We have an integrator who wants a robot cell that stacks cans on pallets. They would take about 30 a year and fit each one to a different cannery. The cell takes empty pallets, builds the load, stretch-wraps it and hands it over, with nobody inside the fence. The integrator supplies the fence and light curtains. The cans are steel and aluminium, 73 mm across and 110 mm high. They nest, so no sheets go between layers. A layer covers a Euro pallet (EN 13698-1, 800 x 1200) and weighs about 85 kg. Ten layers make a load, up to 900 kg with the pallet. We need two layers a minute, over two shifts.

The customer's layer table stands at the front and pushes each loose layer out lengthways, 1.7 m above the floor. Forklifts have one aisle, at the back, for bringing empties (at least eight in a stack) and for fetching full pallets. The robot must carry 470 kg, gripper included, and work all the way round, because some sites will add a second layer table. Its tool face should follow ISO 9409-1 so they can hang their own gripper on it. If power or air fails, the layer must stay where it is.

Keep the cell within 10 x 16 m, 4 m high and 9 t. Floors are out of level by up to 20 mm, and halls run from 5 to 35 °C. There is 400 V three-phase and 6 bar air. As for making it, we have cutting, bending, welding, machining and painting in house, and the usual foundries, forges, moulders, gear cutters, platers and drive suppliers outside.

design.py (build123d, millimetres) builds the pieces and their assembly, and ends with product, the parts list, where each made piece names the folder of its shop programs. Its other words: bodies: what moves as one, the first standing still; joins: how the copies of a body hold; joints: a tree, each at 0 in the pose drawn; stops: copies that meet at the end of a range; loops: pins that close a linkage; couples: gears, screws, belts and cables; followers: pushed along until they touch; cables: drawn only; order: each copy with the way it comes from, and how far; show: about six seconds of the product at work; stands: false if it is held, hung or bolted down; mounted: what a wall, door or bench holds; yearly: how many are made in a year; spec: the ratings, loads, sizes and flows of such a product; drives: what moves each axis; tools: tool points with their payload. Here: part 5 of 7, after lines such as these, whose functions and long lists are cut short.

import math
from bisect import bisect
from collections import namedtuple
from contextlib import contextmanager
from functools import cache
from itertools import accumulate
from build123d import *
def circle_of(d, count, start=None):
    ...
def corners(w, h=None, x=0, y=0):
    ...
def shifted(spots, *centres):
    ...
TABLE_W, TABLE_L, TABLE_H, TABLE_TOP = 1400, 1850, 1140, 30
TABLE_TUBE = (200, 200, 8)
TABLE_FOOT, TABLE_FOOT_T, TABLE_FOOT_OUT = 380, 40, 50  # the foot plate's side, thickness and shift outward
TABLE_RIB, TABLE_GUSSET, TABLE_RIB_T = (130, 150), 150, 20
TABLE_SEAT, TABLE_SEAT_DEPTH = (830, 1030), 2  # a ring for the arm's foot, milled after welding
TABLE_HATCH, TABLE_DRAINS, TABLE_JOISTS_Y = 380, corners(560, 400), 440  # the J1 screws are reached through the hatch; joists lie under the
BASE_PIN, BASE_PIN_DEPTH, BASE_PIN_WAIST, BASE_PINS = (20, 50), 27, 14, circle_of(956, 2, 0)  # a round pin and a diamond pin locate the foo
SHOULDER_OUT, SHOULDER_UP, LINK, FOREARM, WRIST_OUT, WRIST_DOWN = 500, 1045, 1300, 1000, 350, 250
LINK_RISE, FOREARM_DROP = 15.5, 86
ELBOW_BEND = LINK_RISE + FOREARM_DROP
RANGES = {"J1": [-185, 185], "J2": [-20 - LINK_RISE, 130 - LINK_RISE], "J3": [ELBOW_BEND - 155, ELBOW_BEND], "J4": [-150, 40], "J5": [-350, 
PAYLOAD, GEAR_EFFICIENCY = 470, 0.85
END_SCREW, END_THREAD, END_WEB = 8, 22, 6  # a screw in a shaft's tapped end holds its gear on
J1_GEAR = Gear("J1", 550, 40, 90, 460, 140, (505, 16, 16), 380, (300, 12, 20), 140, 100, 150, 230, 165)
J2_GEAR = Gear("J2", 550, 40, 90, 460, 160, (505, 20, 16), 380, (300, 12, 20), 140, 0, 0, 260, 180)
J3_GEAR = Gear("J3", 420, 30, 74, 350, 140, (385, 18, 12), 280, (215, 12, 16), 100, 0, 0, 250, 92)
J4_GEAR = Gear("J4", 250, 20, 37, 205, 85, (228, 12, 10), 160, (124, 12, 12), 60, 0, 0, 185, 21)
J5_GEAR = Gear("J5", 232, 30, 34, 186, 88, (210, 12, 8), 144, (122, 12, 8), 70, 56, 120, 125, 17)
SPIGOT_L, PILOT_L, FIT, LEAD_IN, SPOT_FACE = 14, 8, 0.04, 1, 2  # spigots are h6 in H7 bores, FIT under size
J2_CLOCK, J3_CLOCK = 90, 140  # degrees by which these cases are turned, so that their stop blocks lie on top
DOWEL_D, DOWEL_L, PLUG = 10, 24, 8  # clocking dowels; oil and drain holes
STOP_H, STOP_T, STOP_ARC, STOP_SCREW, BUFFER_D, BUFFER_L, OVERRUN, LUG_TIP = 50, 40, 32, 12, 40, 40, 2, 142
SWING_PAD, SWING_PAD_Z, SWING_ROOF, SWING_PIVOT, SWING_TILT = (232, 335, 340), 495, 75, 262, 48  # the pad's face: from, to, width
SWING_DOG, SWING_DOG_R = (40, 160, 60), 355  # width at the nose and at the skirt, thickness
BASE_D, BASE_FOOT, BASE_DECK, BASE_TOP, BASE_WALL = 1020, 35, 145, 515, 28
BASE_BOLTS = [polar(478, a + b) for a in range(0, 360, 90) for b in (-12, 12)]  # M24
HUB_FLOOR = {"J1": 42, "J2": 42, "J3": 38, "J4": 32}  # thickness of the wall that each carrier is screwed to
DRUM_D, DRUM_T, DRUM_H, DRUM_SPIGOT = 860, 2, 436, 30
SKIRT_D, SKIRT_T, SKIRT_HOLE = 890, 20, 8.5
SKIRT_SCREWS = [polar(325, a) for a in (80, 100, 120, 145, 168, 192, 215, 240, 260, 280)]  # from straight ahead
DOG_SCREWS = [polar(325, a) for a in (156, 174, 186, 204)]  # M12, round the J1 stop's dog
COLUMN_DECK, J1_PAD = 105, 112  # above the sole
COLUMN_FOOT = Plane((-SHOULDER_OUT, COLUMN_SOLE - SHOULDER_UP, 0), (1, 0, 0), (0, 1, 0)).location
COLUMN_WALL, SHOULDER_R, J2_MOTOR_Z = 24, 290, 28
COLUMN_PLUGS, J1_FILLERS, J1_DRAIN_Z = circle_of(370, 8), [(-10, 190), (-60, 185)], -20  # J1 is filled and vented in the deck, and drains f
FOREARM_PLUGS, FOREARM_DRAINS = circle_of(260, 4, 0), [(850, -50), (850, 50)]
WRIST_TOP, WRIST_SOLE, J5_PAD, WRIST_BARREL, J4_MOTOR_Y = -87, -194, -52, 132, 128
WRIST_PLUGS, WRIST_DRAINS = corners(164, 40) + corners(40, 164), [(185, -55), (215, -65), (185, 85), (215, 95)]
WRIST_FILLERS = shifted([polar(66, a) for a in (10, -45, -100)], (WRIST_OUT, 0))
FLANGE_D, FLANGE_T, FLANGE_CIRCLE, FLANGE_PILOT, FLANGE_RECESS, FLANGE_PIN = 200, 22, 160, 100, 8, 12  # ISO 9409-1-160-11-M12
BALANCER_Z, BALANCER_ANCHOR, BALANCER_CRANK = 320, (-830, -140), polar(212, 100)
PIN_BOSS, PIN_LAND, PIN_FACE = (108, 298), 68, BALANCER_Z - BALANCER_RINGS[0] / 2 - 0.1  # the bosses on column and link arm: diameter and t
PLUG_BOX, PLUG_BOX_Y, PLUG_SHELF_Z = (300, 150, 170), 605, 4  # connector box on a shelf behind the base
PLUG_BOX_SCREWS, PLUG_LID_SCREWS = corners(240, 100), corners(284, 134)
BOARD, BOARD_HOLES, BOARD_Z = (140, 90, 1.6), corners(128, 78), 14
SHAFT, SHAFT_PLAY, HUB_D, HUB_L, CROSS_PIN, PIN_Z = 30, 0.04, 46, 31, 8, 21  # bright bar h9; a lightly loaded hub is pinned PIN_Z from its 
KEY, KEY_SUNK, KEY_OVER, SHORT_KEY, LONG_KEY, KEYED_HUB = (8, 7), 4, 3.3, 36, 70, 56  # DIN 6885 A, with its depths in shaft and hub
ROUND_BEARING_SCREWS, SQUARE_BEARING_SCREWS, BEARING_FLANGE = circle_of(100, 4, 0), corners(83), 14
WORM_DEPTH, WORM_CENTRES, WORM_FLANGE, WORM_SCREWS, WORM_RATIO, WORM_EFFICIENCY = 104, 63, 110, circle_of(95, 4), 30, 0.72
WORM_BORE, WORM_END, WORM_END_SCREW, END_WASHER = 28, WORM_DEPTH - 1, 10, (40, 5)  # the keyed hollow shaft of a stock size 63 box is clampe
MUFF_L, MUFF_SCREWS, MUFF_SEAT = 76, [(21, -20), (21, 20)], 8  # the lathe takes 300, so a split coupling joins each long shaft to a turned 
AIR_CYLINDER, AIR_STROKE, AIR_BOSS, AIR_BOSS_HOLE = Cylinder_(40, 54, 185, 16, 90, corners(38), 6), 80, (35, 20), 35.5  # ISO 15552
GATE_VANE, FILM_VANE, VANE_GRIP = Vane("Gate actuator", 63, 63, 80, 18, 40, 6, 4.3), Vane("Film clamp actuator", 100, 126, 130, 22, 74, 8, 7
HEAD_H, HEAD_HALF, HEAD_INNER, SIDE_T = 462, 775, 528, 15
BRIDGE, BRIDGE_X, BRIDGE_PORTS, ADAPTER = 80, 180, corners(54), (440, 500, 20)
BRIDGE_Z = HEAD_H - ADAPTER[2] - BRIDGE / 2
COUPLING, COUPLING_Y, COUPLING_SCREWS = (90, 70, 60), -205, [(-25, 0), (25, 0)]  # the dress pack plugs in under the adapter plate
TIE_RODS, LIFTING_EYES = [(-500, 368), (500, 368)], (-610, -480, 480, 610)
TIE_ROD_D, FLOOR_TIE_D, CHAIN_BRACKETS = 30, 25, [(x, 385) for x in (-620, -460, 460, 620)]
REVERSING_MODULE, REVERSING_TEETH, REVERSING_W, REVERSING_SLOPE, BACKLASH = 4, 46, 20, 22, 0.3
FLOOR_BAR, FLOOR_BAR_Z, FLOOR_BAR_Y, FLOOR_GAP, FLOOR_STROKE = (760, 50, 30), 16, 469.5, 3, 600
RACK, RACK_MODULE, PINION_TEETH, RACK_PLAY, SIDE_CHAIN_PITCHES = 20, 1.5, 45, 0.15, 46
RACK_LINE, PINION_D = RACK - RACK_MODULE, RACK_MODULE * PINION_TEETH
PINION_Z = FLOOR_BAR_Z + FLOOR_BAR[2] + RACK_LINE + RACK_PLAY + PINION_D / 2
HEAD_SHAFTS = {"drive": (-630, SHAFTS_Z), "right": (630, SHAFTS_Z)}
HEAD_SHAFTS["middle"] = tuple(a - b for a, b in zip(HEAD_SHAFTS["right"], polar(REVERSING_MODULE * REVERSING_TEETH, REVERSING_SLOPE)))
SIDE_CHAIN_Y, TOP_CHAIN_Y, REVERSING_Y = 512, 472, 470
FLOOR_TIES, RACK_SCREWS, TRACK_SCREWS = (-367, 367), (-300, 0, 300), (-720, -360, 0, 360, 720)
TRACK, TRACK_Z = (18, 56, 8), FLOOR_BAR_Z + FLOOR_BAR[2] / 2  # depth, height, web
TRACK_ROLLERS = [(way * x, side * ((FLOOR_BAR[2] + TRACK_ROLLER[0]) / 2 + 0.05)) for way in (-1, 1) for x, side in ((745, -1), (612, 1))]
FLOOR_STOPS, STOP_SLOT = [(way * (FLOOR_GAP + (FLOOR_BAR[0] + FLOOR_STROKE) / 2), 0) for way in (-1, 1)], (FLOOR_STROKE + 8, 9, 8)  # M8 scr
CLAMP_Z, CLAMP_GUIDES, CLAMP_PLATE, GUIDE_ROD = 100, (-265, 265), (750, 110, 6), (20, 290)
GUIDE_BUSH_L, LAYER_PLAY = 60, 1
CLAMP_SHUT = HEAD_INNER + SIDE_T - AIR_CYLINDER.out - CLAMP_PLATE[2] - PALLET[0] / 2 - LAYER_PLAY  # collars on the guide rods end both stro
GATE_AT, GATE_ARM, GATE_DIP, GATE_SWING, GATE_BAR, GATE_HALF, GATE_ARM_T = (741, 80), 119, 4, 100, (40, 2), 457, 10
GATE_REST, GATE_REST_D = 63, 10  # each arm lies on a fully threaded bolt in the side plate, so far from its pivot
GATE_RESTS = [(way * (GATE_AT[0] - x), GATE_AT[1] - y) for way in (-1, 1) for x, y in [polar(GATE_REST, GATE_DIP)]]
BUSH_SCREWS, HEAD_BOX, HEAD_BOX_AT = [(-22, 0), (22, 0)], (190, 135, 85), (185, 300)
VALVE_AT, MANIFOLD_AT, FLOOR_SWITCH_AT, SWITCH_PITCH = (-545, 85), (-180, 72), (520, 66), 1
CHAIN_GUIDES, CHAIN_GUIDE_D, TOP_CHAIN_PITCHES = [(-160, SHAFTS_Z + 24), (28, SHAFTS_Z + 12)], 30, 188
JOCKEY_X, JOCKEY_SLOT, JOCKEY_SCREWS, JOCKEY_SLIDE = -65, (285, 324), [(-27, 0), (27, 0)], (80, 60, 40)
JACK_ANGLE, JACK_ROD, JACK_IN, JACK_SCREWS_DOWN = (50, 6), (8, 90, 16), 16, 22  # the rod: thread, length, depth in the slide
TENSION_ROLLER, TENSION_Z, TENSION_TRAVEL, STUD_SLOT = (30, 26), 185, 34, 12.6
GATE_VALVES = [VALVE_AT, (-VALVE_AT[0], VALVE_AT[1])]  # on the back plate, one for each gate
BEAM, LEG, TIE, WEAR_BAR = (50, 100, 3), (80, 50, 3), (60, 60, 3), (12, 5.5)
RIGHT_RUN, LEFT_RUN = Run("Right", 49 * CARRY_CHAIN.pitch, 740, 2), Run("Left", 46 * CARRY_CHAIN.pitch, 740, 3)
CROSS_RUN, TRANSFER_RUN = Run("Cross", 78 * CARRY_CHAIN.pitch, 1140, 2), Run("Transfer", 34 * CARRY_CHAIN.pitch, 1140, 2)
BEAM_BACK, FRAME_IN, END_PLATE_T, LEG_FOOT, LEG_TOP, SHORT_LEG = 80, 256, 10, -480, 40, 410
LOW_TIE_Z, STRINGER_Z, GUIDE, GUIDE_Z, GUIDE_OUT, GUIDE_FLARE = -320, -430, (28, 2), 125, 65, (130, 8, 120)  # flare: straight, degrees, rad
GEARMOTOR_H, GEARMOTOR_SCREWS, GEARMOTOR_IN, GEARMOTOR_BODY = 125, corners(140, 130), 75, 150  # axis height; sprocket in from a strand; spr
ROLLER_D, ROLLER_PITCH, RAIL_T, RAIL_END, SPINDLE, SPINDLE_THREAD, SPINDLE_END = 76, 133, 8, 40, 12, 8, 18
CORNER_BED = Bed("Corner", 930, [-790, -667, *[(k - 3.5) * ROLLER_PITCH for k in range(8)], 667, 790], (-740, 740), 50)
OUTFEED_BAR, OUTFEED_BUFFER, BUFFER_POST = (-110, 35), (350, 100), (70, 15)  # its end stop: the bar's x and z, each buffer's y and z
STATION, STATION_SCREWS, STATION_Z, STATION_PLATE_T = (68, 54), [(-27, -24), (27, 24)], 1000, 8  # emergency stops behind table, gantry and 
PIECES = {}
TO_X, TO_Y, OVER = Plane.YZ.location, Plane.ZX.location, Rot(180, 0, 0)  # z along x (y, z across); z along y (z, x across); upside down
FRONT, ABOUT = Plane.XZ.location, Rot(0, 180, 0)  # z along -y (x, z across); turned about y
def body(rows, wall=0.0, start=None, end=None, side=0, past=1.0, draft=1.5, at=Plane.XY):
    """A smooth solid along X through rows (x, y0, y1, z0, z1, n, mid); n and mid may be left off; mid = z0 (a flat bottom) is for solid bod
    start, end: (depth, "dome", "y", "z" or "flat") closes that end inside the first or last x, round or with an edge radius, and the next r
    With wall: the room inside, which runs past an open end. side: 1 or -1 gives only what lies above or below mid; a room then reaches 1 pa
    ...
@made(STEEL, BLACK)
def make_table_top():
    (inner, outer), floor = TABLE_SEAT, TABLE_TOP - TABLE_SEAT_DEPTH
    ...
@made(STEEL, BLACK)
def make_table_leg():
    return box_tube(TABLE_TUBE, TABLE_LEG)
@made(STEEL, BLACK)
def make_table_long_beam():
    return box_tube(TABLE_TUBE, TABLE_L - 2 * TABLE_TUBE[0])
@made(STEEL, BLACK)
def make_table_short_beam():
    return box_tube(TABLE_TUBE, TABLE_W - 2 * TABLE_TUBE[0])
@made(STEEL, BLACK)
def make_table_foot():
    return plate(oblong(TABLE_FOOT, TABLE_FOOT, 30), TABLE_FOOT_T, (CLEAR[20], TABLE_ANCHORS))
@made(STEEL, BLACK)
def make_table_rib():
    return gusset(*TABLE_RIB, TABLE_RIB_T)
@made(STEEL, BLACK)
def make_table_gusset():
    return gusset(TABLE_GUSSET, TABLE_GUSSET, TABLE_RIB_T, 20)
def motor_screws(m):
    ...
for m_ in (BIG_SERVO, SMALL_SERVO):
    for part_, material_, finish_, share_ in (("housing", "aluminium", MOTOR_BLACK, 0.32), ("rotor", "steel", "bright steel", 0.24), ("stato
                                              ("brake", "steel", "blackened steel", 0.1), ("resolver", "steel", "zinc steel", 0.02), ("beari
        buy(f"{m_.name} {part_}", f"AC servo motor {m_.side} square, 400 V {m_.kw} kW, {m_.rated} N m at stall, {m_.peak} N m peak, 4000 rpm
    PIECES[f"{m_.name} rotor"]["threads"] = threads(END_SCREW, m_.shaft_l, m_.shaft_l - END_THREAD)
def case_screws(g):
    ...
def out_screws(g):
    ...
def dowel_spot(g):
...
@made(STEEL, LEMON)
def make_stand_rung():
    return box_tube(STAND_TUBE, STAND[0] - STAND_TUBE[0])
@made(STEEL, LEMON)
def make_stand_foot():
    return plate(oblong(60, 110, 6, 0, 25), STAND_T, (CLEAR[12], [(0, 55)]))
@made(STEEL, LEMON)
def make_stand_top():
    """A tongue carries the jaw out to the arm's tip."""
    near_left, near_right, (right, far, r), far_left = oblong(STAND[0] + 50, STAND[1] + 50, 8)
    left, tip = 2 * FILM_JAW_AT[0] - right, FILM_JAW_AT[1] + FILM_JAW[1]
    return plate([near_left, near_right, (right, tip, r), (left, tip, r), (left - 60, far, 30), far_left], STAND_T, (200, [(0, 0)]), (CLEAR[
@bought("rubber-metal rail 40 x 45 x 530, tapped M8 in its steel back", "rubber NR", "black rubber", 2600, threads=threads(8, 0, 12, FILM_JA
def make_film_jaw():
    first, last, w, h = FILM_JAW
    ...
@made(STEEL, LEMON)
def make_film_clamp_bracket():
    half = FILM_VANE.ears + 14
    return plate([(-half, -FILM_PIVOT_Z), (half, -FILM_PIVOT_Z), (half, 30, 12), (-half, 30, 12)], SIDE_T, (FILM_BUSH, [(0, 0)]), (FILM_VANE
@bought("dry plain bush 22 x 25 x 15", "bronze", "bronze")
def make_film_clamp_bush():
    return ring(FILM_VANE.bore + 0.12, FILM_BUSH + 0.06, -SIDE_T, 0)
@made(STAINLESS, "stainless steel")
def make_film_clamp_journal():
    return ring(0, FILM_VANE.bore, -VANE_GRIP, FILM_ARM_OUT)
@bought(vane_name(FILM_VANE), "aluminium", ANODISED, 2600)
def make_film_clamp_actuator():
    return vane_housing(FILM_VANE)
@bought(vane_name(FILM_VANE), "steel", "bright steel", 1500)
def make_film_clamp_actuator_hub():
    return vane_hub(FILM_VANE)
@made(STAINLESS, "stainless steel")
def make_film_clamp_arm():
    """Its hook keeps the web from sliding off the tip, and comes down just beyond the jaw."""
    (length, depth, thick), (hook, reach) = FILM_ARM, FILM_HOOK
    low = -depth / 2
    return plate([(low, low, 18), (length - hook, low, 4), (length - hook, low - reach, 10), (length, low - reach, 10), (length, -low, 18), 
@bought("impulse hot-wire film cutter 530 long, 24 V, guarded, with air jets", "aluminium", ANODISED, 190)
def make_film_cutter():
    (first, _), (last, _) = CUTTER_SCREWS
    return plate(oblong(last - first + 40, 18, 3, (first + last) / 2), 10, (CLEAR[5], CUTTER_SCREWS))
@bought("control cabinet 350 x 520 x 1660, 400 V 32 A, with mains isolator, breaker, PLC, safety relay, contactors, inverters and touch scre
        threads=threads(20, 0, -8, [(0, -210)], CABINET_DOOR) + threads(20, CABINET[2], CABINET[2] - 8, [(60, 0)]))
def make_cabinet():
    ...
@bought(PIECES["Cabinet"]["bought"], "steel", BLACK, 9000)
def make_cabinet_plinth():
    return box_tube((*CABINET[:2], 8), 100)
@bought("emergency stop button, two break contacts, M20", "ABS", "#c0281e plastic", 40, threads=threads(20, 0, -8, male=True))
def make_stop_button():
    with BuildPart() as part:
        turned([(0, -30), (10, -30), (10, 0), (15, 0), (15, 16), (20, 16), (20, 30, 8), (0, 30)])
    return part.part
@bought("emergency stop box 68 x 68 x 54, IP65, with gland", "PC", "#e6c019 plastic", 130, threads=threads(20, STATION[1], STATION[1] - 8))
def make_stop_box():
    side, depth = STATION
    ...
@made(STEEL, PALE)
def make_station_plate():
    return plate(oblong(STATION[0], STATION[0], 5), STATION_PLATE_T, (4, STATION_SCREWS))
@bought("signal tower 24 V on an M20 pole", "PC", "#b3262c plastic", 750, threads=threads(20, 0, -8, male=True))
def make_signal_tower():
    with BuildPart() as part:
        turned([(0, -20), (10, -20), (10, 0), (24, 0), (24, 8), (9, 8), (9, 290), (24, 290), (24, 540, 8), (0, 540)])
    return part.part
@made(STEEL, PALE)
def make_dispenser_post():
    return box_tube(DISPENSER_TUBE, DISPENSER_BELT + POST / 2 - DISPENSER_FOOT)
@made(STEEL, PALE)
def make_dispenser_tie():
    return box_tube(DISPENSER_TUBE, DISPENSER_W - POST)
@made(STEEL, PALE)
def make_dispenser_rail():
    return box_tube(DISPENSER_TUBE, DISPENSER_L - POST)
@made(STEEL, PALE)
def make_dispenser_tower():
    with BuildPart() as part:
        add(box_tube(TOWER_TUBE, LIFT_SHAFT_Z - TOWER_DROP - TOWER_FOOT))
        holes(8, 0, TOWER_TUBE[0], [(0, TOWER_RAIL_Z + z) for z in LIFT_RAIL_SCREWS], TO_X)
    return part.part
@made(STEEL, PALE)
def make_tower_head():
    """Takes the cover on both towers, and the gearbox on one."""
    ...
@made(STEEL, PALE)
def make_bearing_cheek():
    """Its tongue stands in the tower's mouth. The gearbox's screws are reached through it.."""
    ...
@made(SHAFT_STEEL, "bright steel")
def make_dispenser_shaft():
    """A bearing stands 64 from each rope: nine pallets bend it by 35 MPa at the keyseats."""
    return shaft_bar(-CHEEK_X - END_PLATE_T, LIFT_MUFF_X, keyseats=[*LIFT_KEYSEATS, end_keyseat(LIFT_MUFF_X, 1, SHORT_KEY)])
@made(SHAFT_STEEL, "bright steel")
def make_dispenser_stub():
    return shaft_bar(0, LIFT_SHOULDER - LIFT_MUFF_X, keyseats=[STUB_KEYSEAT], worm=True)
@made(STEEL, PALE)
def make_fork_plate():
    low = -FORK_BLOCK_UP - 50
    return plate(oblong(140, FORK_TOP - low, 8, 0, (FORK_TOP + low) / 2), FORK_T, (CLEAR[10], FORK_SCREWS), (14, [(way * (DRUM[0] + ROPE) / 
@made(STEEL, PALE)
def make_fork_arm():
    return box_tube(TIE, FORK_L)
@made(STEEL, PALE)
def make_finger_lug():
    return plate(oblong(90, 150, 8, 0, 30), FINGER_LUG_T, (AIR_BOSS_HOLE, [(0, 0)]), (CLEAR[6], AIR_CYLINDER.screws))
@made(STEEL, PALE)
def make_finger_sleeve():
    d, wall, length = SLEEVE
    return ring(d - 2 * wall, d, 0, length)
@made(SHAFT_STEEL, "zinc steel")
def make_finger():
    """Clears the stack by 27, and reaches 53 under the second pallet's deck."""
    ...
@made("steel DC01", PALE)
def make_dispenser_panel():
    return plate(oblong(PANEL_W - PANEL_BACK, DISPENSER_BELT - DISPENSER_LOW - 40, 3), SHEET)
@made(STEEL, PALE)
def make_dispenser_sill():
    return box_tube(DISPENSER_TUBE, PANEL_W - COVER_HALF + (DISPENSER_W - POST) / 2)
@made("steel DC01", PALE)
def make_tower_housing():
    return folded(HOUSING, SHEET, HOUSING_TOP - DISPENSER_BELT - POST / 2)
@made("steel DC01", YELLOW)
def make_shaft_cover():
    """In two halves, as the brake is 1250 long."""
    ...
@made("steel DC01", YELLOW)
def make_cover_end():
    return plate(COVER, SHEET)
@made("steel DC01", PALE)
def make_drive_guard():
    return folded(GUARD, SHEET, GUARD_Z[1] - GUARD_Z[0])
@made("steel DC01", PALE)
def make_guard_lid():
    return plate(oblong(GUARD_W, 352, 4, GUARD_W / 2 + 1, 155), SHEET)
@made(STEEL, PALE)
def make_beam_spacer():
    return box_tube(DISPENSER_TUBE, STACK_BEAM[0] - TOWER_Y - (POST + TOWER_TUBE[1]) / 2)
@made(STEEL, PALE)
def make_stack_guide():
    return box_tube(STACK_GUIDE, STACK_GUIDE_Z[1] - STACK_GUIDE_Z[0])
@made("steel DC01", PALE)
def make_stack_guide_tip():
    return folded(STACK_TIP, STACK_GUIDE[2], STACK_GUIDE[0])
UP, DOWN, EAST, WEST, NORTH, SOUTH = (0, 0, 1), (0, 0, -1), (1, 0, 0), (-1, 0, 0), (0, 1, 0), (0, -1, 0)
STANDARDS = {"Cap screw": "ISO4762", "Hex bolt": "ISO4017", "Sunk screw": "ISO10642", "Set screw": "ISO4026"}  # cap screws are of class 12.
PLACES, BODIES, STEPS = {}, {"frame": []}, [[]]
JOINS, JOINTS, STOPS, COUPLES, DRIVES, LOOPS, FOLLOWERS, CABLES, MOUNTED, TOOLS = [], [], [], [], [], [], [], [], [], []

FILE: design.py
class Site:
    """A frame of reference on one body. Places, ways and points are given in it."""

    def __init__(self, place=Location(), body="frame"):
        self.place, self.body = place, body

    def at(self, place):
        return Site(self.place * place, self.body)

    def on(self, other):
        return Site(self.place, other.body)

    def point(self, *xyz):
        return [round(v, 3) for v in (self.place * Pos(*xyz)).position]

    def way(self, xyz):
        return [round(v, 6) for v in ((self.place * Pos(*xyz)).position - self.place.position).normalized()]

    def copy(self, piece, place=Location(), **joins):
        """One more copy of a piece; joins: kind=the copy or copies that it is joined to."""
        PLACES.setdefault(piece, []).append(self.place * place)
        name = f"{piece}-{len(PLACES[piece])}"
        BODIES[self.body].append(name)
        JOINS.extend([name, other, kind] for kind, others in joins.items() for other in ([others] if isinstance(others, str) else others))
        return name

    def step(self, names, come=UP, travel=150):
        way = {"in_place": come} if isinstance(come, str) else {"from": self.way(come), "travel": travel}
        STEPS[-1].append({"put": list(names), **(way if STEPS[-1] else {})})
        return names

    def path(self, names, *moves):
        """A step of several straight moves, from its place outward."""
        STEPS[-1].append({"put": names, "path": [[round(v * Vector(move).length, 3) for v in self.way(move)] for move in moves]})

    def put(self, piece, place=Location(), come=UP, travel=150, **joins):
        return self.step([self.copy(piece, place, **joins)], come, travel)[0]

    def screws(self, d, length, spots, z=0, kind="Cap screw", travel=None, aside=None):
        """Screws whose heads bear at z and whose shanks point to -z; aside: their way in under an overhang."""
        piece = f"{kind} M{d}x{length}"
        PIECES[piece] = {"bought": f"{STANDARDS[kind]} M{d}x{length}"}
        names = [self.copy(piece, Pos(x, y, z)) for x, y in spots]
        if aside:
            self.path(names, (0, 0, travel or length + d / 2), aside)
        else:
            self.step(names, UP, travel or length + 100)
        return names

    def lock_nut(self, d, place):
        PIECES[f"Lock nut M{d}"] = {"bought": f"ISO4032 M{d}"}
        return self.copy(f"Lock nut M{d}", place)

    @contextmanager
    def group(self, name, come=UP, travel=300):
        """What is put inside is built aside, and then comes in as one."""
        STEPS.append([])
        yield
        steps = STEPS.pop()
        STEPS[-1].append({"group": name, "steps": steps})
        STEPS[-1].append({"put": ["@" + name], "from": self.way(come), "travel": travel})

    def joint(self, name, kind="hinge", axis=UP, moves=None, **more):
        """A new body on a joint at this site's origin; gives the same site on that body."""
        BODIES[moves or name] = []
        JOINTS.append({"name": name, "type": kind, "on": self.body, "moves": moves or name, "at": self.point(0, 0, 0), "axis": self.way(axis), **more})
        return Site(self.place, moves or name)

    def via(self, point, way):
        return [self.body, self.point(*point), self.way(way)]


def couple(follows, drive, between=(), **how):
    COUPLES.append({"follows": follows, "drive": drive, **({"between": list(between)} if between else {}), **how})


def stop(joint, at, *between):
    STOPS.append({"joint": joint, "at": at, "between": list(between)})


def drive(joint, by, rated, peak, speed, brake=True):
    DRIVES.append({"joint": joint, "by": list(by), "rated": round(rated), "peak": round(peak), "speed": speed, "brake": brake})


def cable(d, finish, *through):
    CABLES.append({"d": d, "finish": finish, "through": list(through)})


def lay(d, finish, *stretches):
    """A cable through stretches (site, point, point, ...), each point passed in line with its neighbours; long runs stay straight."""
    spots = [(site.body, site.point(*p)) for site, *points in stretches for p in points]
    chords = [Vector(b) - Vector(a) for (_, a), (_, b) in zip(spots, spots[1:])]
    ways = [(a if a.length > 5 * b.length else b if b.length > 5 * a.length else a + b).normalized() for a, b in zip(chords[:1] + chords, chords + chords[-1:])]
    cable(d, finish, *[[*spot, [round(v, 3) for v in way]] for spot, way in zip(spots, ways)])


def copies(piece, shape):
    return [place * shape for place in PLACES[piece]]


FLOOR = Site()


# ---------------------------------------------------------------- Table and arm, put together


STATIONS = {}


def fit_stop_station(name, site, post):
    """site: on the floor, under the post's far face."""
    face = site.at(Pos(0, 0, STATION_Z) * Rot(0, 0, 180) * FRONT)
    face.put("Station plate", weld=post)
    box = STATIONS[name] = face.at(Pos(0, 0, STATION_PLATE_T))
    box.put("Stop box")
    box.screws(4, 14, STATION_SCREWS, 8)
    box.put("Stop button", Pos(0, 0, STATION[1]))


def build_table():
    """MAG fillet welds throughout."""
    side, under = TABLE_TUBE[0], TABLE_H - TABLE_TOP
    spots = corners(TABLE_W - side, TABLE_L - side)
    with FLOOR.group("table", UP, 1200):
        legs, beams = [], []
        for k, spot in enumerate(spots):
            corner = FLOOR.at(Pos(*spot) * Rot(0, 0, 90 * k))
            legs.append(corner.put("Table leg", Pos(0, 0, TABLE_FOOT_T), weld=beams[-1:]))
            beams.append(corner.put("Table long beam" if k % 2 else "Table short beam", Pos(side / 2, 0, under - side / 2) * TO_X, weld=[legs[k]] + legs[:1] * (k == 3)))
        for k, spot in enumerate(spots):
            corner = FLOOR.at(Pos(*spot) * Rot(0, 0, 90 * k))
            foot = corner.put("Table foot", Pos(-TABLE_FOOT_OUT, -TABLE_FOOT_OUT) * Rot(0, 0, 180), DOWN, weld=legs[k])
            MOUNTED.append(foot)
            for turn, beam, shift in ((0, beams[k], -60), (90, beams[k - 1], 80)):
                face = corner.at(Rot(0, 0, turn))
                face.put("Table gusset", Pos(side / 2, shift - TABLE_RIB_T, under - side) * Rot(-90, 0, 0), (1, 0, -1), weld=[legs[k], beam])
                face.put("Table rib", Rot(0, 0, 180) * Pos(side / 2, TABLE_RIB_T / 2, TABLE_FOOT_T) * FRONT, weld=[legs[k], foot])
        joists = FLOOR.step([FLOOR.copy("Table short beam", Pos(side - TABLE_W / 2, y, under - side / 2) * TO_X, weld=beams[1::2]) for y in (-TABLE_JOISTS_Y, TABLE_JOISTS_Y)])
        top = FLOOR.put("Table top", Pos(0, 0, under), weld=beams + joists)
        BASE.step([BASE.copy(pin, Pos(*spot, -BASE_PIN[1] / 2), press=top) for pin, spot in zip(("Base pin", "Base diamond pin"), BASE_PINS)])
        fit_stop_station("table", FLOOR.at(Pos(spots[3][0], TABLE_L / 2)), legs[3])


def fit_reducer(g, case, carrier):
    """case: the reducer's frame on the link that holds the motor; carrier: its frame on the other link."""
    (front, back, _, _), name = gear_levels(g), f"{g.name} reducer "
    with case.group(f"{g.name} reducer", UP, 200):  # the dowel is pressed on the bench, with the carrier's end plate on the anvil
        case.step([carrier.copy(name + "carrier"), case.copy(name + "case"), case.copy(name + "seal"),
                   *[case.copy(name + "bearing", Pos(0, 0, z)) for z in (front, back - round(0.13 * g.length))],
                   *[carrier.copy(name + "disc", Pos(0, 0, z)) for z in (back + 0.25, (front + back) / 2 + 1.25)],
                   *[carrier.copy(name + "crank", Pos(*spot)) for spot in circle_of(crank_circle(g), 3, 0)], *[carrier.copy(name + part) for part in ("centre gear", "tube") if g.hollow]])
        carrier.put("Dowel", Pos(*dowel_spot(g)[0], -DOWEL_L / 2), UP, 30, press=name + "carrier-1")
    case.screws(g.case[2], 5 * round((g.flange_t + 1.5 * g.case[2]) / 5), case_screws(g), g.flange_t - g.seat)


def bolt_carrier(g, site):
    grip = HUB_FLOOR[g.name] - SPOT_FACE
    if g is J1_GEAR:
        grip += SPOT_FACE
        site.step([site.copy("Seat washer", Pos(*spot, grip)) for spot in out_screws(g)])
    site.screws(g.out[2], 5 * round((grip + 1.5 * g.out[2]) / 5), out_screws(g), grip)


def fit_motor(axis, case, spot, turn, sense):
    """The servo with its input gear, behind the reducer; turn sets where its plugs lie."""
    g, m, reach, speed = AXES[axis]
    seat = case.at(Pos(*spot, -reach) * Rot(0, 0, turn))
    spin = seat.joint(f"{axis} rotor")
    with seat.group(f"{axis} motor", DOWN, 220):
        housing, rotor, *_ = seat.step([seat.copy(f"{m.name} housing"), spin.copy(f"{m.name} rotor"), *[seat.copy(f"{m.name} {part}") for part in ("stator", "brake", "resolver")],
                                        *[seat.copy(f"{m.name} bearing", Pos(0, 0, z)) for z in (-26, 4 - m.length)]])
        gear, end = spin.put(f"{axis} reducer input gear"), input_teeth(g)[1]
        spin.screws(END_SCREW, 5 * round((end - m.shaft_l + 14) / 5), [(0, 0)], end, "Sunk screw" if g.hollow else "Cap screw")
    seat.at(OVER).screws(m.screw, 5 * round((m.flange + 1.2 * m.screw) / 5), motor_screws(m), m.flange)
    couple(f"{axis} rotor", axis, (gear, f"{axis} reducer {'centre gear' if g.hollow else 'crank'}-1"), ratio=sense * g.ratio, unit=True)
    drive(axis, (housing, rotor), m.rated * g.ratio * GEAR_EFFICIENCY, m.peak * g.ratio * GEAR_EFFICIENCY, speed)
    return seat


def fit_stops(upper, lower, g, case):
    """Two blocks whose buffers face each other across the lug's path."""
    for piece, (turn, way, short) in zip((upper, lower), stop_places(g)):
        block_ = case.at(Rot(0, 0, turn) * Pos(0, 0, STOP_T / 2 - g.seat) * Rot(90 - 90 * way, 0, 0) * Pos(0, 0, -STOP_T / 2))
        held = block_.put(piece, come=EAST, travel=60)
        for at in stop_screws(g, turn, way, short):
            case.at(at).screws(STOP_SCREW, 70, [(0, 0)], g.flange / 2 + STOP_H)
        for at in stop_dowels(g, turn, way):
            case.at(at).put("Stop dowel", Pos(0, 0, g.flange / 2 + STOP_H), travel=100, press=[held, f"{g.name} reducer case-1"])
        block_.at(buffer_seat(g)).put("Buffer", travel=30)


def fit_swing_stop():
    pad_ = BASE.at(SWING_SEAT)
    lever = pad_.at(Pos(SWING_PIVOT, 0)).joint("swing stop", range=[-SWING_TILT, SWING_TILT]).put("Swing lever", Pos(0, 0, 0.1))
    for way, buffer in zip((-1, 1), pad_.step([pad_.copy("Swing buffer", at) for at in SWING_PINS])):
        stop("swing stop", way * SWING_TILT, lever, buffer)
    pad_.step([pad_.copy("Swing pin", at, press="Base-1") for at in SWING_PINS])
    pad_.put("Shoulder screw", Pos(SWING_PIVOT, 0))
    return lever


BASE = FLOOR.at(Pos(0, 0, TABLE_H - TABLE_SEAT_DEPTH))
COLUMN = BASE.joint("J1", moves="column", range=RANGES["J1"]).at(Plane((0, -SHOULDER_OUT, SHOULDER_UP), SOUTH, WEST).location)
LINK_ARM = COLUMN.joint("J2", moves="link arm", range=RANGES["J2"]).at(Rot(0, 0, LINK_RISE))
FORE = LINK_ARM.at(Pos(LINK, 0)).joint("J3", moves="forearm", range=RANGES["J3"]).at(Rot(0, 0, -ELBOW_BEND))
WRIST = FORE.at(Pos(FOREARM, 0)).joint("J4", moves="wrist", range=RANGES["J4"]).at(Rot(0, 0, FOREARM_DROP) * Rot(-90, 0, 0))
FLANGE = WRIST.at(Pos(WRIST_OUT, 0, -WRIST_DOWN)).joint("J5", moves="head", range=RANGES["J5"])
SERVOS = {}

def build_arm():
    j1, j2, j3, j4, j5 = [site.at(seat * Pos(0, 0, g.seat)) for site, seat, g in (
        (COLUMN, J1_CASE_SEAT, J1_GEAR), (COLUMN, J2_CASE_SEAT * Rot(0, 0, J2_CLOCK), J2_GEAR), (FORE, J3_CASE_SEAT * Rot(0, 0, J3_CLOCK), J3_GEAR), (WRIST, J4_CASE_SEAT, J4_GEAR), (WRIST, J5_CASE_SEAT, J5_GEAR))]
    out1, out2, out3, out4, out5 = [site.at(seat * OVER) for site, seat in (
        (BASE, BASE_SEAT), (LINK_ARM, LINK_SEATS[0]), (LINK_ARM, LINK_SEATS[1]), (FORE, J4_CARRIER_SEAT), (FLANGE, Pos(0, 0, FLANGE_T)))]
    with BASE.group("base and column"):
        BASE.put("Base")
        lever = fit_swing_stop()
        with BASE.group("column"):
            COLUMN.put("J1 tube seal", roof_of(J1_GEAR, J1_CASE_SEAT), SOUTH, press=COLUMN.put("Column"))
            fit_reducer(J1_GEAR, j1, out1)
            for _, mouth, _, at in rim_threads(J1_GEAR):
                j1.at(at).screws(PLUG, 10, [(0, 0)], mouth, "Set screw")  # drain plug
            COLUMN.at(COLUMN_FOOT).screws(PLUG, 10, J1_FILLERS, COLUMN_DECK - 7, "Set screw")  # oil plugs
            fit_reducer(J2_GEAR, j2, out2)
            skirt = COLUMN.at(COLUMN_FOOT * Pos(0, 0, -SKIRT_T))
            with skirt.group("column skirt", DOWN, 150):
                dog = skirt.put("Swing dog", Rot(0, 0, 180) * Pos(SWING_DOG_R, 0) * TO_X, DOWN, weld=skirt.put("Column skirt"))
            FOLLOWERS.append({"joint": "swing stop", "between": [lever, dog], "pushed": True})
            COLUMN.at(COLUMN_FOOT).screws(8, 40, SKIRT_SCREWS, COLUMN_RIM_T)
            COLUMN.at(COLUMN_FOOT).screws(12, 45, DOG_SCREWS, COLUMN_RIM_T)
            COLUMN.at(OVER).screws(PLUG, 12, [(x, -y) for x, y in COLUMN_PLUGS], -J2_MOTOR_Z - 4)  # oil plugs
        bolt_carrier(J1_GEAR, out1)
    for turn in range(0, 360, 90):
        BASE.at(Rot(0, 0, turn)).screws(24, 60, BASE_BOLTS[:2], BASE_FOOT - SPOT_FACE, "Hex bolt", aside=(900, 0, 0))
    for turn in (0, 180):
        half = BASE.at(Rot(0, 0, turn) * Pos(0, 0, BASE_DECK))
        half.put("Drum half", come=EAST, travel=500)
        for at in DRUM_HOLES:
            half.at(at).screws(6, 12, [(0, 0)], DRUM_D / 2)
    box = BASE.at(Pos(0, PLUG_BOX_Y, BASE_FOOT - 10))
    box.put("Connector box")
    box.screws(6, 16, PLUG_BOX_SCREWS, 4)
    box.put("Resolver board", Pos(0, 0, BOARD_Z), travel=200)
    box.screws(3, 8, BOARD_HOLES, BOARD_Z + BOARD[2])
    box.put("Connector lid", Pos(0, 0, PLUG_BOX[2]), travel=30)
    box.screws(5, 12, PLUG_LID_SCREWS, PLUG_BOX[2] + 3)
    SERVOS["J1"] = fit_motor("J1", j1, (-J1_GEAR.offset, 0), 0, 1)
    SERVOS["J2"] = fit_motor("J2", j2, (0, 0), -J2_CLOCK, 1)
    fit_stops("Shoulder stop", "Shoulder stop", J2_GEAR, j2)
    LINK_ARM.put("Link arm")
    bolt_carrier(J2_GEAR, out2)
    with FORE.group("forearm", DOWN):
        FORE.put("Forearm")
        for spots, skin in ((FOREARM_PLUGS[::2], 99), (FOREARM_PLUGS[1::2], 89)):
            FORE.at(OVER).screws(PLUG, 10, spots, skin, "Set screw")  # oil plugs
        fit_reducer(J3_GEAR, j3, out3)
        fit_stops("Elbow stop", "Lower elbow stop", J3_GEAR, j3)
        for (x, y, z), piece, turn in zip(CLAMP_POSTS, ("Conduit holder", "Conduit clamp", "Conduit clamp"), CLAMP_TURNS):
            FORE.put(piece, Pos(x, y, z) * Rot(0, 0, turn), travel=20)
    bolt_carrier(J3_GEAR, out3)
    SERVOS["J3"] = fit_motor("J3", j3, (0, 0), FOREARM_DROP - J3_CLOCK, -1)
    with FORE.group("wrist", DOWN):
        WRIST.put("J5 tube seal", roof_of(J5_GEAR, J5_CASE_SEAT), DOWN, press=WRIST.put("Wrist housing"))
        WRIST.at(J4_MOTOR_SEAT).screws(PLUG, 10, WRIST_PLUGS, -8, "Set screw")  # oil plugs
        WRIST.screws(PLUG, 12, WRIST_FILLERS, WRIST_TOP)  # oil plugs
        fit_reducer(J4_GEAR, j4, out4)
        fit_reducer(J5_GEAR, j5, out5)
        flange = FLANGE.put("Tool flange", come=DOWN, travel=40)
        out5.screws(J5_GEAR.out[2], 25, out_screws(J5_GEAR), FLANGE_T - FLANGE_SUNK[1])
        FLANGE.put("Tool dowel", Pos(*FLANGE_PIN_AT, -DOWEL_L / 2), DOWN, 30, press=flange)
    bolt_carrier(J4_GEAR, out4)
    SERVOS["J4"] = fit_motor("J4", j4, (0, 0), 180, -1)
    SERVOS["J5"] = fit_motor("J5", j5, (0, -J5_GEAR.offset), -90, -1)
    # The payload includes the head. With it, at full stretch, J2 holds 20.6 kN m less the counterbalance's 12.4, J3 8.5 and J4 1.8.
    TOOLS.append({"on": flange, "at": FLANGE.point(0, 0, 0), "payload_kg": PAYLOAD})


def build_balancer():
    """It pulls with 60 kN on a pin in the link arm's hub: 12.4 kN m with that arm level, and none with it upright."""
    pull = Vector(BALANCER_CRANK).rotate(Axis.Z, LINK_RISE) - Vector(BALANCER_ANCHOR)
    barrel = COLUMN.at(Pos(*BALANCER_ANCHOR, BALANCER_Z) * Rot(0, 0, math.degrees(math.atan2(pull.Y, pull.X)))).joint("balancer barrel")
    rod = barrel.at(Pos(pull.length, 0)).joint("balancer rod", "slide", EAST)
    with barrel.group("counterbalance", NORTH, 500):
        eyes = barrel.step([barrel.copy("Balancer barrel"), rod.copy("Balancer rod")])
        barrel.step([site.copy("Balancer bearing", press=eye) for site, eye in zip((barrel, rod), eyes)])
    for site, spot, casting in ((COLUMN, BALANCER_ANCHOR, "Column-1"), (LINK_ARM, BALANCER_CRANK, "Link arm-1")):
        site.put("Balancer pin", Pos(*spot, PIN_FACE), travel=250, press=casting)
        site.screws(10, 100, [spot], PIN_FACE + PIN_SUNK[1], travel=350)
    LOOPS.append({"between": [rod.body, LINK_ARM.body], "at": rod.point(0, 0, 0), "axis": rod.way(UP)})


# ---------------------------------------------------------------- Shared drive parts, put together


def pin_hub(site, shaft, z=PIN_Z, come=EAST):
    site.put("Spring pin", Pos(0, 0, z) * TO_X, come, 60, press=shaft)


def key_hub(hub, length, screws_z, piece, key):
    """The key is laid in its seat beside the hub, and pushed in under the set screw."""
    name = hub.copy(piece, Pos(SHAFT / 2 - KEY_SUNK, 0, length - key))
    hub.path([name], (0, 0, key + 0.5), (100, 0, 0))
    for at, tip in hub_screws(screws_z):
        hub.at(at).screws(8, 10, [(0, 0)], tip + 10, "Set screw", 40)


def fit_coupling(site, shafts):
    """site: where the two shafts butt."""
    for z in (-SHORT_KEY, 0):
        site.put("Short key", Pos(SHAFT / 2 - KEY_SUNK, 0, z), EAST, 100)
    halves = [site, site.at(Rot(0, 0, 180))]
    for half in halves:
        half.put("Coupling shell", come=EAST, clamp=shafts)
    for half in halves:
        half.at(TO_X).screws(6, 20, MUFF_SCREWS, MUFF_SEAT)


def lay_worm_key(shoulder):
    """shoulder: a site on the shaft's step, z toward its end."""
    shoulder.put("Long key", Pos(WORM_BORE / 2 - KEY_SUNK, 0, WORM_KEYSEAT[0]), EAST, 30)


def clamp_worm_wheel(shoulder):
    shoulder.put("End washer", Pos(0, 0, WORM_DEPTH), travel=40)
    shoulder.screws(WORM_END_SCREW, 25, [(0, 0)], WORM_DEPTH + END_WASHER[1])


def fit_worm_shaft(shoulder, piece, travel, place=Location()):
    with shoulder.group(piece.lower(), DOWN, travel):
        shaft = shoulder.put(piece, place)
        lay_worm_key(shoulder)
    clamp_worm_wheel(shoulder)
    return shaft


def fit_bearing(kind, wall, spin):
    """wall: z points out of the face that carries the unit; spin: a site on the shaft's body."""
    with wall.group(f"{kind.lower()} bearing {len(PLACES.get(kind + ' bearing', ())) + 1}", UP, 200):
        wall.step([wall.copy(f"{kind} bearing"), wall.on(spin).copy(f"{kind} bearing insert")])
        for at in INSERT_SCREWS:
            wall.on(spin).at(at).screws(6, 6, [(0, 0)], SHAFT / 2 + 6, "Set screw")
    wall.screws(10, 25, ROUND_BEARING_SCREWS if kind == "Round" else SQUARE_BEARING_SCREWS, BEARING_FLANGE)


def fit_worm_box(wall, thick, spin, kind="Cap screw"):
    """The gearbox on the outside of a wall, screwed from within. Gives the motor's seat, the rotor's site and the worm."""
    turns = wall.at(WORM_INPUT).joint(spin.body + " rotor")
    _, wheel, worm = wall.step([wall.copy("Worm housing"), spin.copy("Worm wheel"), turns.copy("Worm")])
    wall.at(OVER).screws(8, 5 * ((thick + 12) // 5), WORM_SCREWS, thick, kind)
    couple(turns.body, spin.body, (worm, wheel), ratio=WORM_RATIO, unit=True)
    return wall.at(WORM_INPUT), turns, worm


def fit_worm_motor(piece, seat, turns, worm, travel=320, aside=None):
    motor = seat.step([seat.copy(piece), turns.copy(piece + " rotor", press=worm)], UP, 60)  # a keyed sliding fit
    seat.screws(6, 20, WORM_MOTOR_SCREWS, 10, travel=travel, aside=aside)
    return motor


def fit_air_cylinder(wall, thick, name, stroke=AIR_STROKE):
    """wall: z points the way the rod goes out, from the face that the cylinder is screwed to."""
    rod = wall.joint(name, "slide", range=[0, stroke])
    drive(name, wall.step([wall.copy("Air cylinder"), rod.copy("Air cylinder rod")], DOWN), 530, 754, 200, False)
    wall.screws(6, 5 * ((thick + 12) // 5), AIR_CYLINDER.screws, thick)
    return rod


def fit_vane_actuator(v, wall, swing, journal):
    drive(swing.body, wall.step([wall.copy(v.name), wall.on(swing).copy(f"{v.name} hub", clamp=journal)]), 0.7 * v.torque, v.torque, 180, False)
    wall.screws(v.screw, 20, vane_screws(v), 8)


# ---------------------------------------------------------------- Layer head, put together

HEAD = FLANGE.at(Rot(0, 0, 90) * Pos(0, 0, -HEAD_H))
FACE = HEAD.at(FRONT)  # x to the right, y up, z toward the front
OUTER = HEAD_INNER + SIDE_T


def outward(side, x, y, z=OUTER):
    """A frame on the front (1) or back (-1) plate whose z points out of the head."""
    return FACE.at(Pos(x, y, side * z) * (Location() if side > 0 else ABOUT))


def build_floor_half(name, way):
    half = FACE.at(Pos(way * (FLOOR_GAP + FLOOR_BAR[0] / 2), TRACK_Z)).joint(name, "slide", (way, 0, 0), **({"range": [0, FLOOR_STROKE]} if way < 0 else {}))
    racks = {}
    with half.group(name, (way, 0, 0), 900):
        back = half.put("Floor bar", Pos(0, 0, -FLOOR_BAR_Y) * ABOUT)
        half.step([half.copy("Floor roller", Pos(x, 0), press=back) for x in FLOOR_ROLLER_X] + [half.copy("Floor tie", Pos(x, 0, -FLOOR_BAR_Y)) for x in FLOOR_TIES])
        half.put("Floor bar", Pos(0, 0, FLOOR_BAR_Y))
        for side, turn in ((1, Location()), (-1, ABOUT)):
            bar = half.at(turn * Pos(0, 0, FLOOR_BAR_Y))
            bar.screws(8, 40, [(x, 0) for x in FLOOR_TIES], 20)
            top = bar.at(Pos(0, FLOOR_BAR[2] / 2, RACK / 2 + 12) * Rot(-90, 0, 0))
            racks[side] = top.put("Floor rack")
            top.screws(6, 20, [(x, 0) for x in RACK_SCREWS], 8)
    return racks


def build_side(side, pinions):
    """A side plate with what is screwed to it from within."""
    wall = FACE.put("Front plate" if side > 0 else "Back plate", Pos(0, 0, min(side * HEAD_INNER, side * OUTER)))
    track = outward(side, 0, TRACK_Z, HEAD_INNER).at(ABOUT)
    track.put("Floor track")
    track.screws(6, 20, [(x, 0) for x in TRACK_SCREWS], TRACK[2], "Sunk screw")
    track.step([track.copy("Track roller", Pos(*spot)) for spot in TRACK_ROLLERS])
    for end in ("drive", "right"):
        stud = outward(side, HEAD_SHAFTS[end][0], PINION_Z, SIDE_CHAIN_Y).at(ABOUT)
        spin = stud.joint(f"{'front' if side > 0 else 'back'} {end} pinion")
        pinions[end, side] = spin.body, stud.step([stud.copy("Pinion stud"), spin.copy("Floor pinion")])[1]
    for way in (-1, 1):
        outward(side, way * GATE_AT[0], GATE_AT[1]).put("Gate bush", travel=30, press=wall)
        slot = outward(side, way * TENSION_X, TENSION_Z)
        slot.put("Tension roller", Pos(0, 0, -SIDE_T) * OVER, DOWN, 60)
        slot.step([slot.lock_nut(12, Location())], UP, 60)
    rod = fit_air_cylinder(outward(side, 0, CLAMP_Z).at(ABOUT), SIDE_T, "front clamp" if side > 0 else "back clamp", CLAMP_SHUT)
    for x in CLAMP_GUIDES:
        bush = outward(side, x, CLAMP_Z)
        sleeve = bush.put("Guide bush")
        bush.screws(6, 20, BUSH_SCREWS, 8)
        guide = bush.on(rod).put("Guide rod", Pos(0, 0, -AIR_CYLINDER.out), travel=200)
        collar = bush.on(rod).at(Pos(0, 0, GUIDE_BUSH_L + CLAMP_SHUT) * Rot(0, 0, 180))
        stop(rod.body, CLAMP_SHUT, collar.put("Stop collar", clamp=guide), sleeve)
        collar.at(TO_Y).screws(5, 16, COLLAR_SCREW, COLLAR_SEAT)
    rod.put("Squaring plate", Pos(0, 0, AIR_CYLINDER.out))
    rod.screws(8, 20, CLAMP_SCREWS, AIR_CYLINDER.out + CLAMP_PLATE[2], "Sunk screw")


def fit_jockey():
    """The nut draws the slide up, and three screws in the front plate's slots then lock it."""
    face, rim = outward(1, JOCKEY_X, JOCKEY_Z), outward(1, JOCKEY_X, JACK_SEAT)
    face.put("Jockey slide", Pos(0, 0, -SIDE_T) * ABOUT, DOWN)
    stud = outward(1, JOCKEY_X, JOCKEY_Z, TOP_CHAIN_Y).at(ABOUT)
    _, jockey = stud.step([stud.copy("Snub stud"), stud.joint("jockey").copy("Snub idler")])
    rim.put("Jack bracket", Plane((0, JACK_ANGLE[1], JACK_ANGLE[1]), DOWN, WEST).location, NORTH)
    rim.screws(6, 20, shifted(BUSH_SCREWS, (0, -JACK_SCREWS_DOWN)), JACK_ANGLE[1])
    jack = rim.at(Pos(0, 0, -SIDE_T - JACK_IN) * TO_Y)
    jack.put("Jack rod", Pos(0, 0, JOCKEY_Z + JOCKEY_TOP - JACK_ROD[2] + JACK_ROD[1] - JACK_SEAT))
    jack.step([jack.lock_nut(JACK_ROD[0], Pos(0, 0, JACK_ANGLE[1]))])
    face.screws(12, 30, [(0, 0)])
    face.screws(10, 35, JOCKEY_SCREWS)
    return jockey


def build_gate(name, way):
    """The layer's push turns it further down, onto its rests; with the air off, its weight keeps it shut. Gives the front arm."""
    pivot = FACE.at(Pos(way * GATE_AT[0], GATE_AT[1])).joint(name, axis=(0, 0, -way), range=[0, GATE_SWING])
    gate, arms = pivot.at(Rot(0, 90 + 90 * way, 0) * Rot(0, 0, -GATE_DIP)), []
    with pivot.group(name):
        bar = gate.put("Gate bar", Pos(GATE_ARM, 0))
        for piece, end in (("Gate journal", -way), ("Gate drive journal", way)):
            arms.append(gate.put("Gate arm", Pos(0, 0, end * GATE_HALF - GATE_ARM_T * (end < 0)), (0, 0, end), weld=bar))
            journal = gate.at(Rot(90 - 90 * end, 0, 0)).put(piece, Pos(0, 0, GATE_HALF + GATE_ARM_T), weld=arms[-1])
    wall = outward(-1, way * GATE_AT[0], GATE_AT[1])
    fit_vane_actuator(GATE_VANE, wall, gate, journal)
    return arms[0]


def build_head():
    turn = {"drive": 90, "middle": REVERSING_SLOPE, "right": REVERSING_SLOPE + 180 / REVERSING_TEETH}
    spins = {name: FACE.at(Pos(*spot) * Rot(0, 0, turn[name])).joint(f"head {name} shaft") for name, spot in HEAD_SHAFTS.items()}
    sides, top, gear = {1: ("Light sprocket", SIDE_CHAIN_Y), -1: ("Light sprocket", -SIDE_CHAIN_Y)}, {"top": ("Light sprocket", TOP_CHAIN_Y)}, {"gear": ("Reversing gear", -REVERSING_Y)}
    pinions, wheels = {}, {}
    ends = shifted(BRIDGE_PORTS, (-BRIDGE_X, BRIDGE_Z), (BRIDGE_X, BRIDGE_Z)) + TIE_RODS
    with HEAD.group("adapter", DOWN, 150):
        HEAD.put("Adapter plate", Pos(0, 0, HEAD_H - ADAPTER[2]))
        FLANGE.put("Centring ring")
        HEAD.put("Head coupling", Pos(0, COUPLING_Y, HEAD_H - ADAPTER[2]), DOWN)
        HEAD.screws(6, 30, shifted(COUPLING_SCREWS, (0, COUPLING_Y)), HEAD_H)
    FLANGE.at(OVER).screws(12, 40, FLANGE_SCREWS, ADAPTER[2])
    with HEAD.group("layer head", DOWN):
        build_side(-1, pinions)
        FACE.step([FACE.copy("Bridge beam", Pos(x, BRIDGE_Z)) for x in (-BRIDGE_X, BRIDGE_X)] + [FACE.copy("Tie rod", Pos(*spot, -HEAD_INNER)) for spot in TIE_RODS])
        outward(-1, 0, 0).screws(8, 35, ends)
        for name, carried in (("drive", top | sides), ("middle", top | gear), ("right", gear | sides)):
            with FACE.group(f"head {name} shaft"):
                back = front = spins[name].put(f"Head {name} shaft")
                if name == "drive":
                    front = spins[name].put("Head drive stub", Pos(0, 0, HEAD_MUFF_Y))
                    fit_coupling(spins[name].at(Pos(0, 0, HEAD_MUFF_Y)), [back, front])
                for key, (piece, z) in carried.items():
                    hub = spins[name].at(Pos(0, 0, z) * (OVER if z > 0 else Location()))
                    wheels[name, key] = hub.put(piece, come=DOWN, travel=260)
                    pin_hub(hub, front if z > 0 else back, GEAR_PIN if key == "gear" else PIN_Z)
        output = spins["drive"].at(Pos(0, 0, OUTER))
        lay_worm_key(output)
        gates = {name: build_gate(name, way) for name, way in (("left gate", -1), ("right gate", 1))}
        for spot in GATE_VALVES:
            outward(-1, *spot).put("Gate valve")
            outward(-1, *spot).screws(6, 20, BUSH_SCREWS, 8)
        with FACE.group("front plate"):
            build_side(1, pinions)
            gearbox = fit_worm_box(outward(1, *HEAD_SHAFTS["drive"]), SIDE_T, output, "Sunk screw")  # flush, under the side chain
            outward(1, *FLOOR_SWITCH_AT).put("Floor switch")
            outward(1, *HEAD_BOX_AT).put("Terminal box")
            outward(1, *HEAD_BOX_AT).at(ABOUT).screws(6, 25, HEAD_BOX_SCREWS, SIDE_T)
            for piece, spot, lie in (("Clamp valve", VALVE_AT, 0), ("Air manifold", MANIFOLD_AT, 180), *[("Chain guide", spot, 0) for spot in CHAIN_GUIDES]):
                outward(1, *spot).put(piece, Rot(0, 0, lie))
                outward(1, *spot).screws(6, 20, BUSH_SCREWS, 8)
            jockey = fit_jockey()
        outward(1, 0, 0).screws(8, 35, ends)
        outward(-1, 0, 0).screws(GATE_REST_D, 90, GATE_RESTS, kind="Hex bolt")
        for (name, arm), rest in zip(gates.items(), outward(1, 0, 0).screws(GATE_REST_D, 90, GATE_RESTS, kind="Hex bolt")):
            stop(name, 0, arm, rest)
        clamp_worm_wheel(output)
        servo = fit_worm_motor("Floor servo", *gearbox, travel=170, aside=(0, 300, 0))
        for name, spot in HEAD_SHAFTS.items():
            for side in (-1,) if name == "drive" else (-1, 1):
                fit_bearing("Round", outward(side, *spot), spins[name])
        racks = {"drive": build_floor_half("floor", -1), "right": build_floor_half("right floor", 1)}
        for side in (-1, 1):
            outward(side, 0, TRACK_Z).screws(8, 30, FLOOR_STOPS)
        top_chain = FACE.put("Top chain", Pos(0, 0, TOP_CHAIN_Y), "wound")
        chains = {(end, side): FACE.put("Side chain", Pos(HEAD_SHAFTS[end][0], 0, side * SIDE_CHAIN_Y), "wound") for end, side in pinions}
        HEAD.step([HEAD.copy("Lifting eye", Pos(x, -HEAD_INNER - SIDE_T / 2, EYE_SEAT)) for x in LIFTING_EYES])
        FACE.step([FACE.copy("Cable chain", Pos(0, 0, -HEAD_INNER - SIDE_T / 2) * flip) for flip in (Location(), ABOUT)], NORTH)
        outward(-1, 0, 0).screws(6, 16, CHAIN_BRACKETS, 4)
    HEAD.screws(10, 35, ADAPTER_HOLES, HEAD_H, aside=(0, -600, 0))

    # The servo turns the drive shaft; the top chain and the gear pair turn the right shaft the other way; side chains turn the pinions.
    mm_per_degree = math.radians(PINION_D / 2)
    couple(pinions["drive", 1][0], "floor", (pinions["drive", 1][1], racks["drive"][1]), ratio=-1 / mm_per_degree, unit=True)
    couple("head drive shaft", pinions["drive", 1][0], (wheels["drive", 1], pinions["drive", 1][1]), belt=chains["drive", 1])
    couple("head middle shaft", "head drive shaft", (wheels["middle", "top"], wheels["drive", "top"]), belt=top_chain)
    couple("jockey", "head drive shaft", (jockey, wheels["drive", "top"]), belt=top_chain)
    couple("head right shaft", "head middle shaft", (wheels["right", "gear"], wheels["middle", "gear"]), ratio=-1)
    for key in (("drive", -1), ("right", 1), ("right", -1)):
        couple(pinions[key][0], f"head {key[0]} shaft", (pinions[key][1], wheels[key]), belt=chains[key])
    couple("right floor", pinions["right", 1][0], (racks["right"][1], pinions["right", 1][1]), ratio=mm_per_degree, unit=True)
    force = 3.2 * WORM_RATIO * WORM_EFFICIENCY / (PINION_D / 2000)
    drive("floor", servo, force, 2 * force, 330)


# ---------------------------------------------------------------- Conveyors, put together; frames are MAG welded in jigs

GEARMOTORS, PHOTO_EYES, BED_EYES, SENSOR_BOXES, OUTFEED_BUFFERS = [], [], [], [], []


def stand_leg(site, piece, come=UP, **joins):
    """A leg from this site upward, with its foot plate. Gives the leg, and the underside of the plate."""
    leg = site.put(piece, come=come, **joins)
    site.put("Foot plate", Pos(0, 0, -FOOT_PLATE_T), DOWN, 30, weld=leg)
    return leg, site.at(Pos(0, 0, -FOOT_PLATE_T))


def fit_feet(feet):
    FLOOR.step([foot.lock_nut(16, OVER) for foot in feet], DOWN)
    FLOOR.step([foot.copy("Jack foot", Pos(0, 0, -foot.place.position.Z)) for foot in feet], DOWN)


def fit_sensor_box(site):
    SENSOR_BOXES.append(site)
    site.put("Sensor box")
    site.at(TO_X).screws(8, 16, SENSOR_BOX_SCREWS, LEG[0] / 2 + 16, "Set screw")


def fit_gearmotor(site, name, sprocket_piece, piece="Gearmotor"):
    """site: on the sprocket, z along the motor and y up."""
    spin = site.joint(name)
    with site.group(name, WEST, 200):
        motor = site.step([site.copy(piece), spin.copy(f"{piece} shaft")])
        wheel = spin.put(sprocket_piece, come=DOWN)
        pin_hub(spin, motor[1])
    for x, _ in GEARMOTOR_SCREWS[:2]:
        site.at(GEARMOTOR_FEET).put("Nut bar", Pos(x, 0, -2 * END_PLATE_T), (x, 0, 0), 60)
    site.at(GEARMOTOR_FEET).screws(10, 35, GEARMOTOR_SCREWS, 14)
    rpm, torque = GEARMOTOR_DATA[piece]
    drive(name, motor, torque, 2 * torque, 6 * rpm)
    GEARMOTORS.append(site)
    return wheel


def hanging(site, x, y, z):
    """The frame of a gearmotor under a tie at x and z, with its sprocket at y."""
    return site.at(Pos(x, y, z - GEARMOTOR_DROP) * Rot(0, 0, 180) * FRONT)


def beside(side, x, y, z=0):
    """A frame at y on that side whose z points outward and whose x runs with the conveyor."""
    return Pos(x, side * y, z) * Rot(-90 * side, 0, 0)


def weld_deck(site, run, end_stop=False):
    """Beams, ties and end plates; an end stop brings its own outer head plates. Gives the two outer beams."""
    half, ties_x = run.gauge / 2, (FRAME_IN,) if run is TRANSFER_RUN else frames_x(run)
    tie = "Half tie" if run.strands == 3 else "Narrow tie" if run is RIGHT_RUN else "Wide tie"
    beams, ties = {}, []
    for y in sorted(strands_y(run)):
        side = -1 if y < 0 else 1
        beams[y] = site.put(f"{run.name} beam", Pos(BEAM_BACK, y) * TO_X, NORTH, weld=ties)
        site.put("Tail plate", beside(side, run.length, abs(y) + BEAM[0] / 2), (0, side, 0), 40, weld=beams[y])
        if not y:
            site.put("Head plate", beside(-1, 0, BEAM[0] / 2), weld=beams[y])
        elif not end_stop:
            site.put("Head plate", beside(side, 0, half + BEAM[0] / 2), (0, side, 0), weld=beams[y])
        if y < half:
            ties = site.step([site.copy(tie, Pos(x, y + BEAM[0] / 2) * TO_Y, weld=beams[y]) for x in ties_x])
            if y < 0:
                hanging(site, FRAME_IN, GEARMOTOR_IN - half, 0).at(GEARMOTOR_FEET).put("Motor plate", Pos(0, 0, -END_PLATE_T), weld=ties[0])
    return {-1: beams[-half], 1: beams[half]}


def weld_end_stop(site, run, beams):
    """The bar lies below the chains' top, in the frame's own plates; two buffers meet the pallet's outer blocks, and leave its fork openings free."""
    x, z = OUTFEED_BAR
    plates = site.step([site.copy("Outfeed plate", Pos(0, side * (run.gauge + BEAM[0]) / 2 + END_PLATE_T * (side > 0)) * FRONT, weld=beam_) for side, beam_ in beams.items()])
    bar = site.put("Stop bar", Pos(x, -CORNER_BED.width / 2 - RAIL_T, z) * TO_Y, weld=plates)
    for side in beams:
        post = site.at(Pos(OUTFEED_POST_X, side * OUTFEED_BUFFER[0], OUTFEED_BUFFER[1]) * TO_X)
        post.put("Buffer post", Pos(0, 0, -BUFFER_POST[1]), NORTH, weld=bar)
        OUTFEED_BUFFERS.append(post.put("Buffer", travel=30))


def weld_guide(site, run, side, posts, start):
    rail_y = run.gauge / 2 + GUIDE_OUT
    brackets = site.step([site.copy("Guide bracket", Pos(x + END_PLATE_T * (side < 0), side * rail_y, GUIDE_Z) * Rot(0, 0, 90 - 90 * side) * TO_X, weld=post) for x, post in posts], (0, side, 0))
    lie = TO_X if run is TRANSFER_RUN else Rot(90 - 90 * side, 0, 0)
    place = Pos(start, side * rail_y, GUIDE_Z) * lie
    guide = site.put(f"{run.name} guide", place, (0, -side, 1.2), weld=brackets)
    for end in guide_ends(run):
        site.at(place * end).put("Guide plug", travel=40, press=guide)
    return brackets

def fit_chains(site, run, name):
    """Shaft, sprockets, idlers, gearmotor and chains of one section. Gives the shaft, a site on it, and the chains."""
    half = run.gauge / 2
    spin = site.at(TO_Y).joint(f"{name} shaft")
    site.step([site.copy(f"{run.name} wear bar", Pos(BEAM_BACK, y, (BEAM[1] + WEAR_BAR[1]) / 2) * TO_X) for y in strands_y(run)], (8, 0, 1), 400)
    site.screws(4, 12, shifted(wear_screws(run), *[(BEAM_BACK, y) for y in strands_y(run)]), BEAM[1] / 2 + WEAR_BAR[1], "Sunk screw")
    if run is LEFT_RUN:
        fit_bearing("Square", site.at(beside(-1, 0, BEAM[0] / 2 + END_PLATE_T)), spin)
    hubs = {y: spin.at(Pos(0, 0, y) * Rot(90 - 90 * way, 0, 0)) for y, way in hubs_y(run).items()}
    wheels = dict(zip(hubs, site.step([hub.copy("Keyed sprocket" if run is LEFT_RUN else "Carry sprocket") for hub in hubs.values()])))
    shaft = spin.put(f"{run.name} shaft", travel=run.gauge + 400)
    if run is LEFT_RUN:
        for hub in hubs.values():
            key_hub(hub, HUB_L, PIN_Z, "Short key", SHORT_KEY)
    else:
        site.step([hub.copy("Spring pin", Pos(0, 0, PIN_Z) * TO_X, press=shaft) for hub in hubs.values()])
    for side in (-1, 1):
        fit_bearing("Square", site.at(beside(side, 0, half + BEAM[0] / 2 + END_PLATE_T)), spin)
    driver = fit_gearmotor(hanging(site, FRAME_IN, GEARMOTOR_IN - half, 0), f"{name} motor", "Carry sprocket")
    couple(spin.body, f"{name} motor", (wheels[GEARMOTOR_IN - half], driver), belt=site.put("Motor chain", Pos(0, GEARMOTOR_IN - half) * TO_Y, "wound"))
    chains = []
    for k, y in enumerate(strands_y(run)):
        stud = site.at(Pos(run.length, y) * (TO_Y if y < 0 else FRONT))
        turns = stud.joint(f"{name} idler {k + 1}")
        _, idler = stud.step([stud.copy("Idler stud"), turns.copy("Idler")], UP, 100)
        stud.step([stud.lock_nut(16, Pos(0, 0, -BEAM[0] / 2 - END_PLATE_T) * OVER)], DOWN, 60)
        chains.append(site.put(f"{run.name} chain", Pos(0, y) * FRONT, "wound"))
        couple(turns.body, spin.body, (idler, wheels[y]), belt=chains[-1])
    return shaft, spin, chains
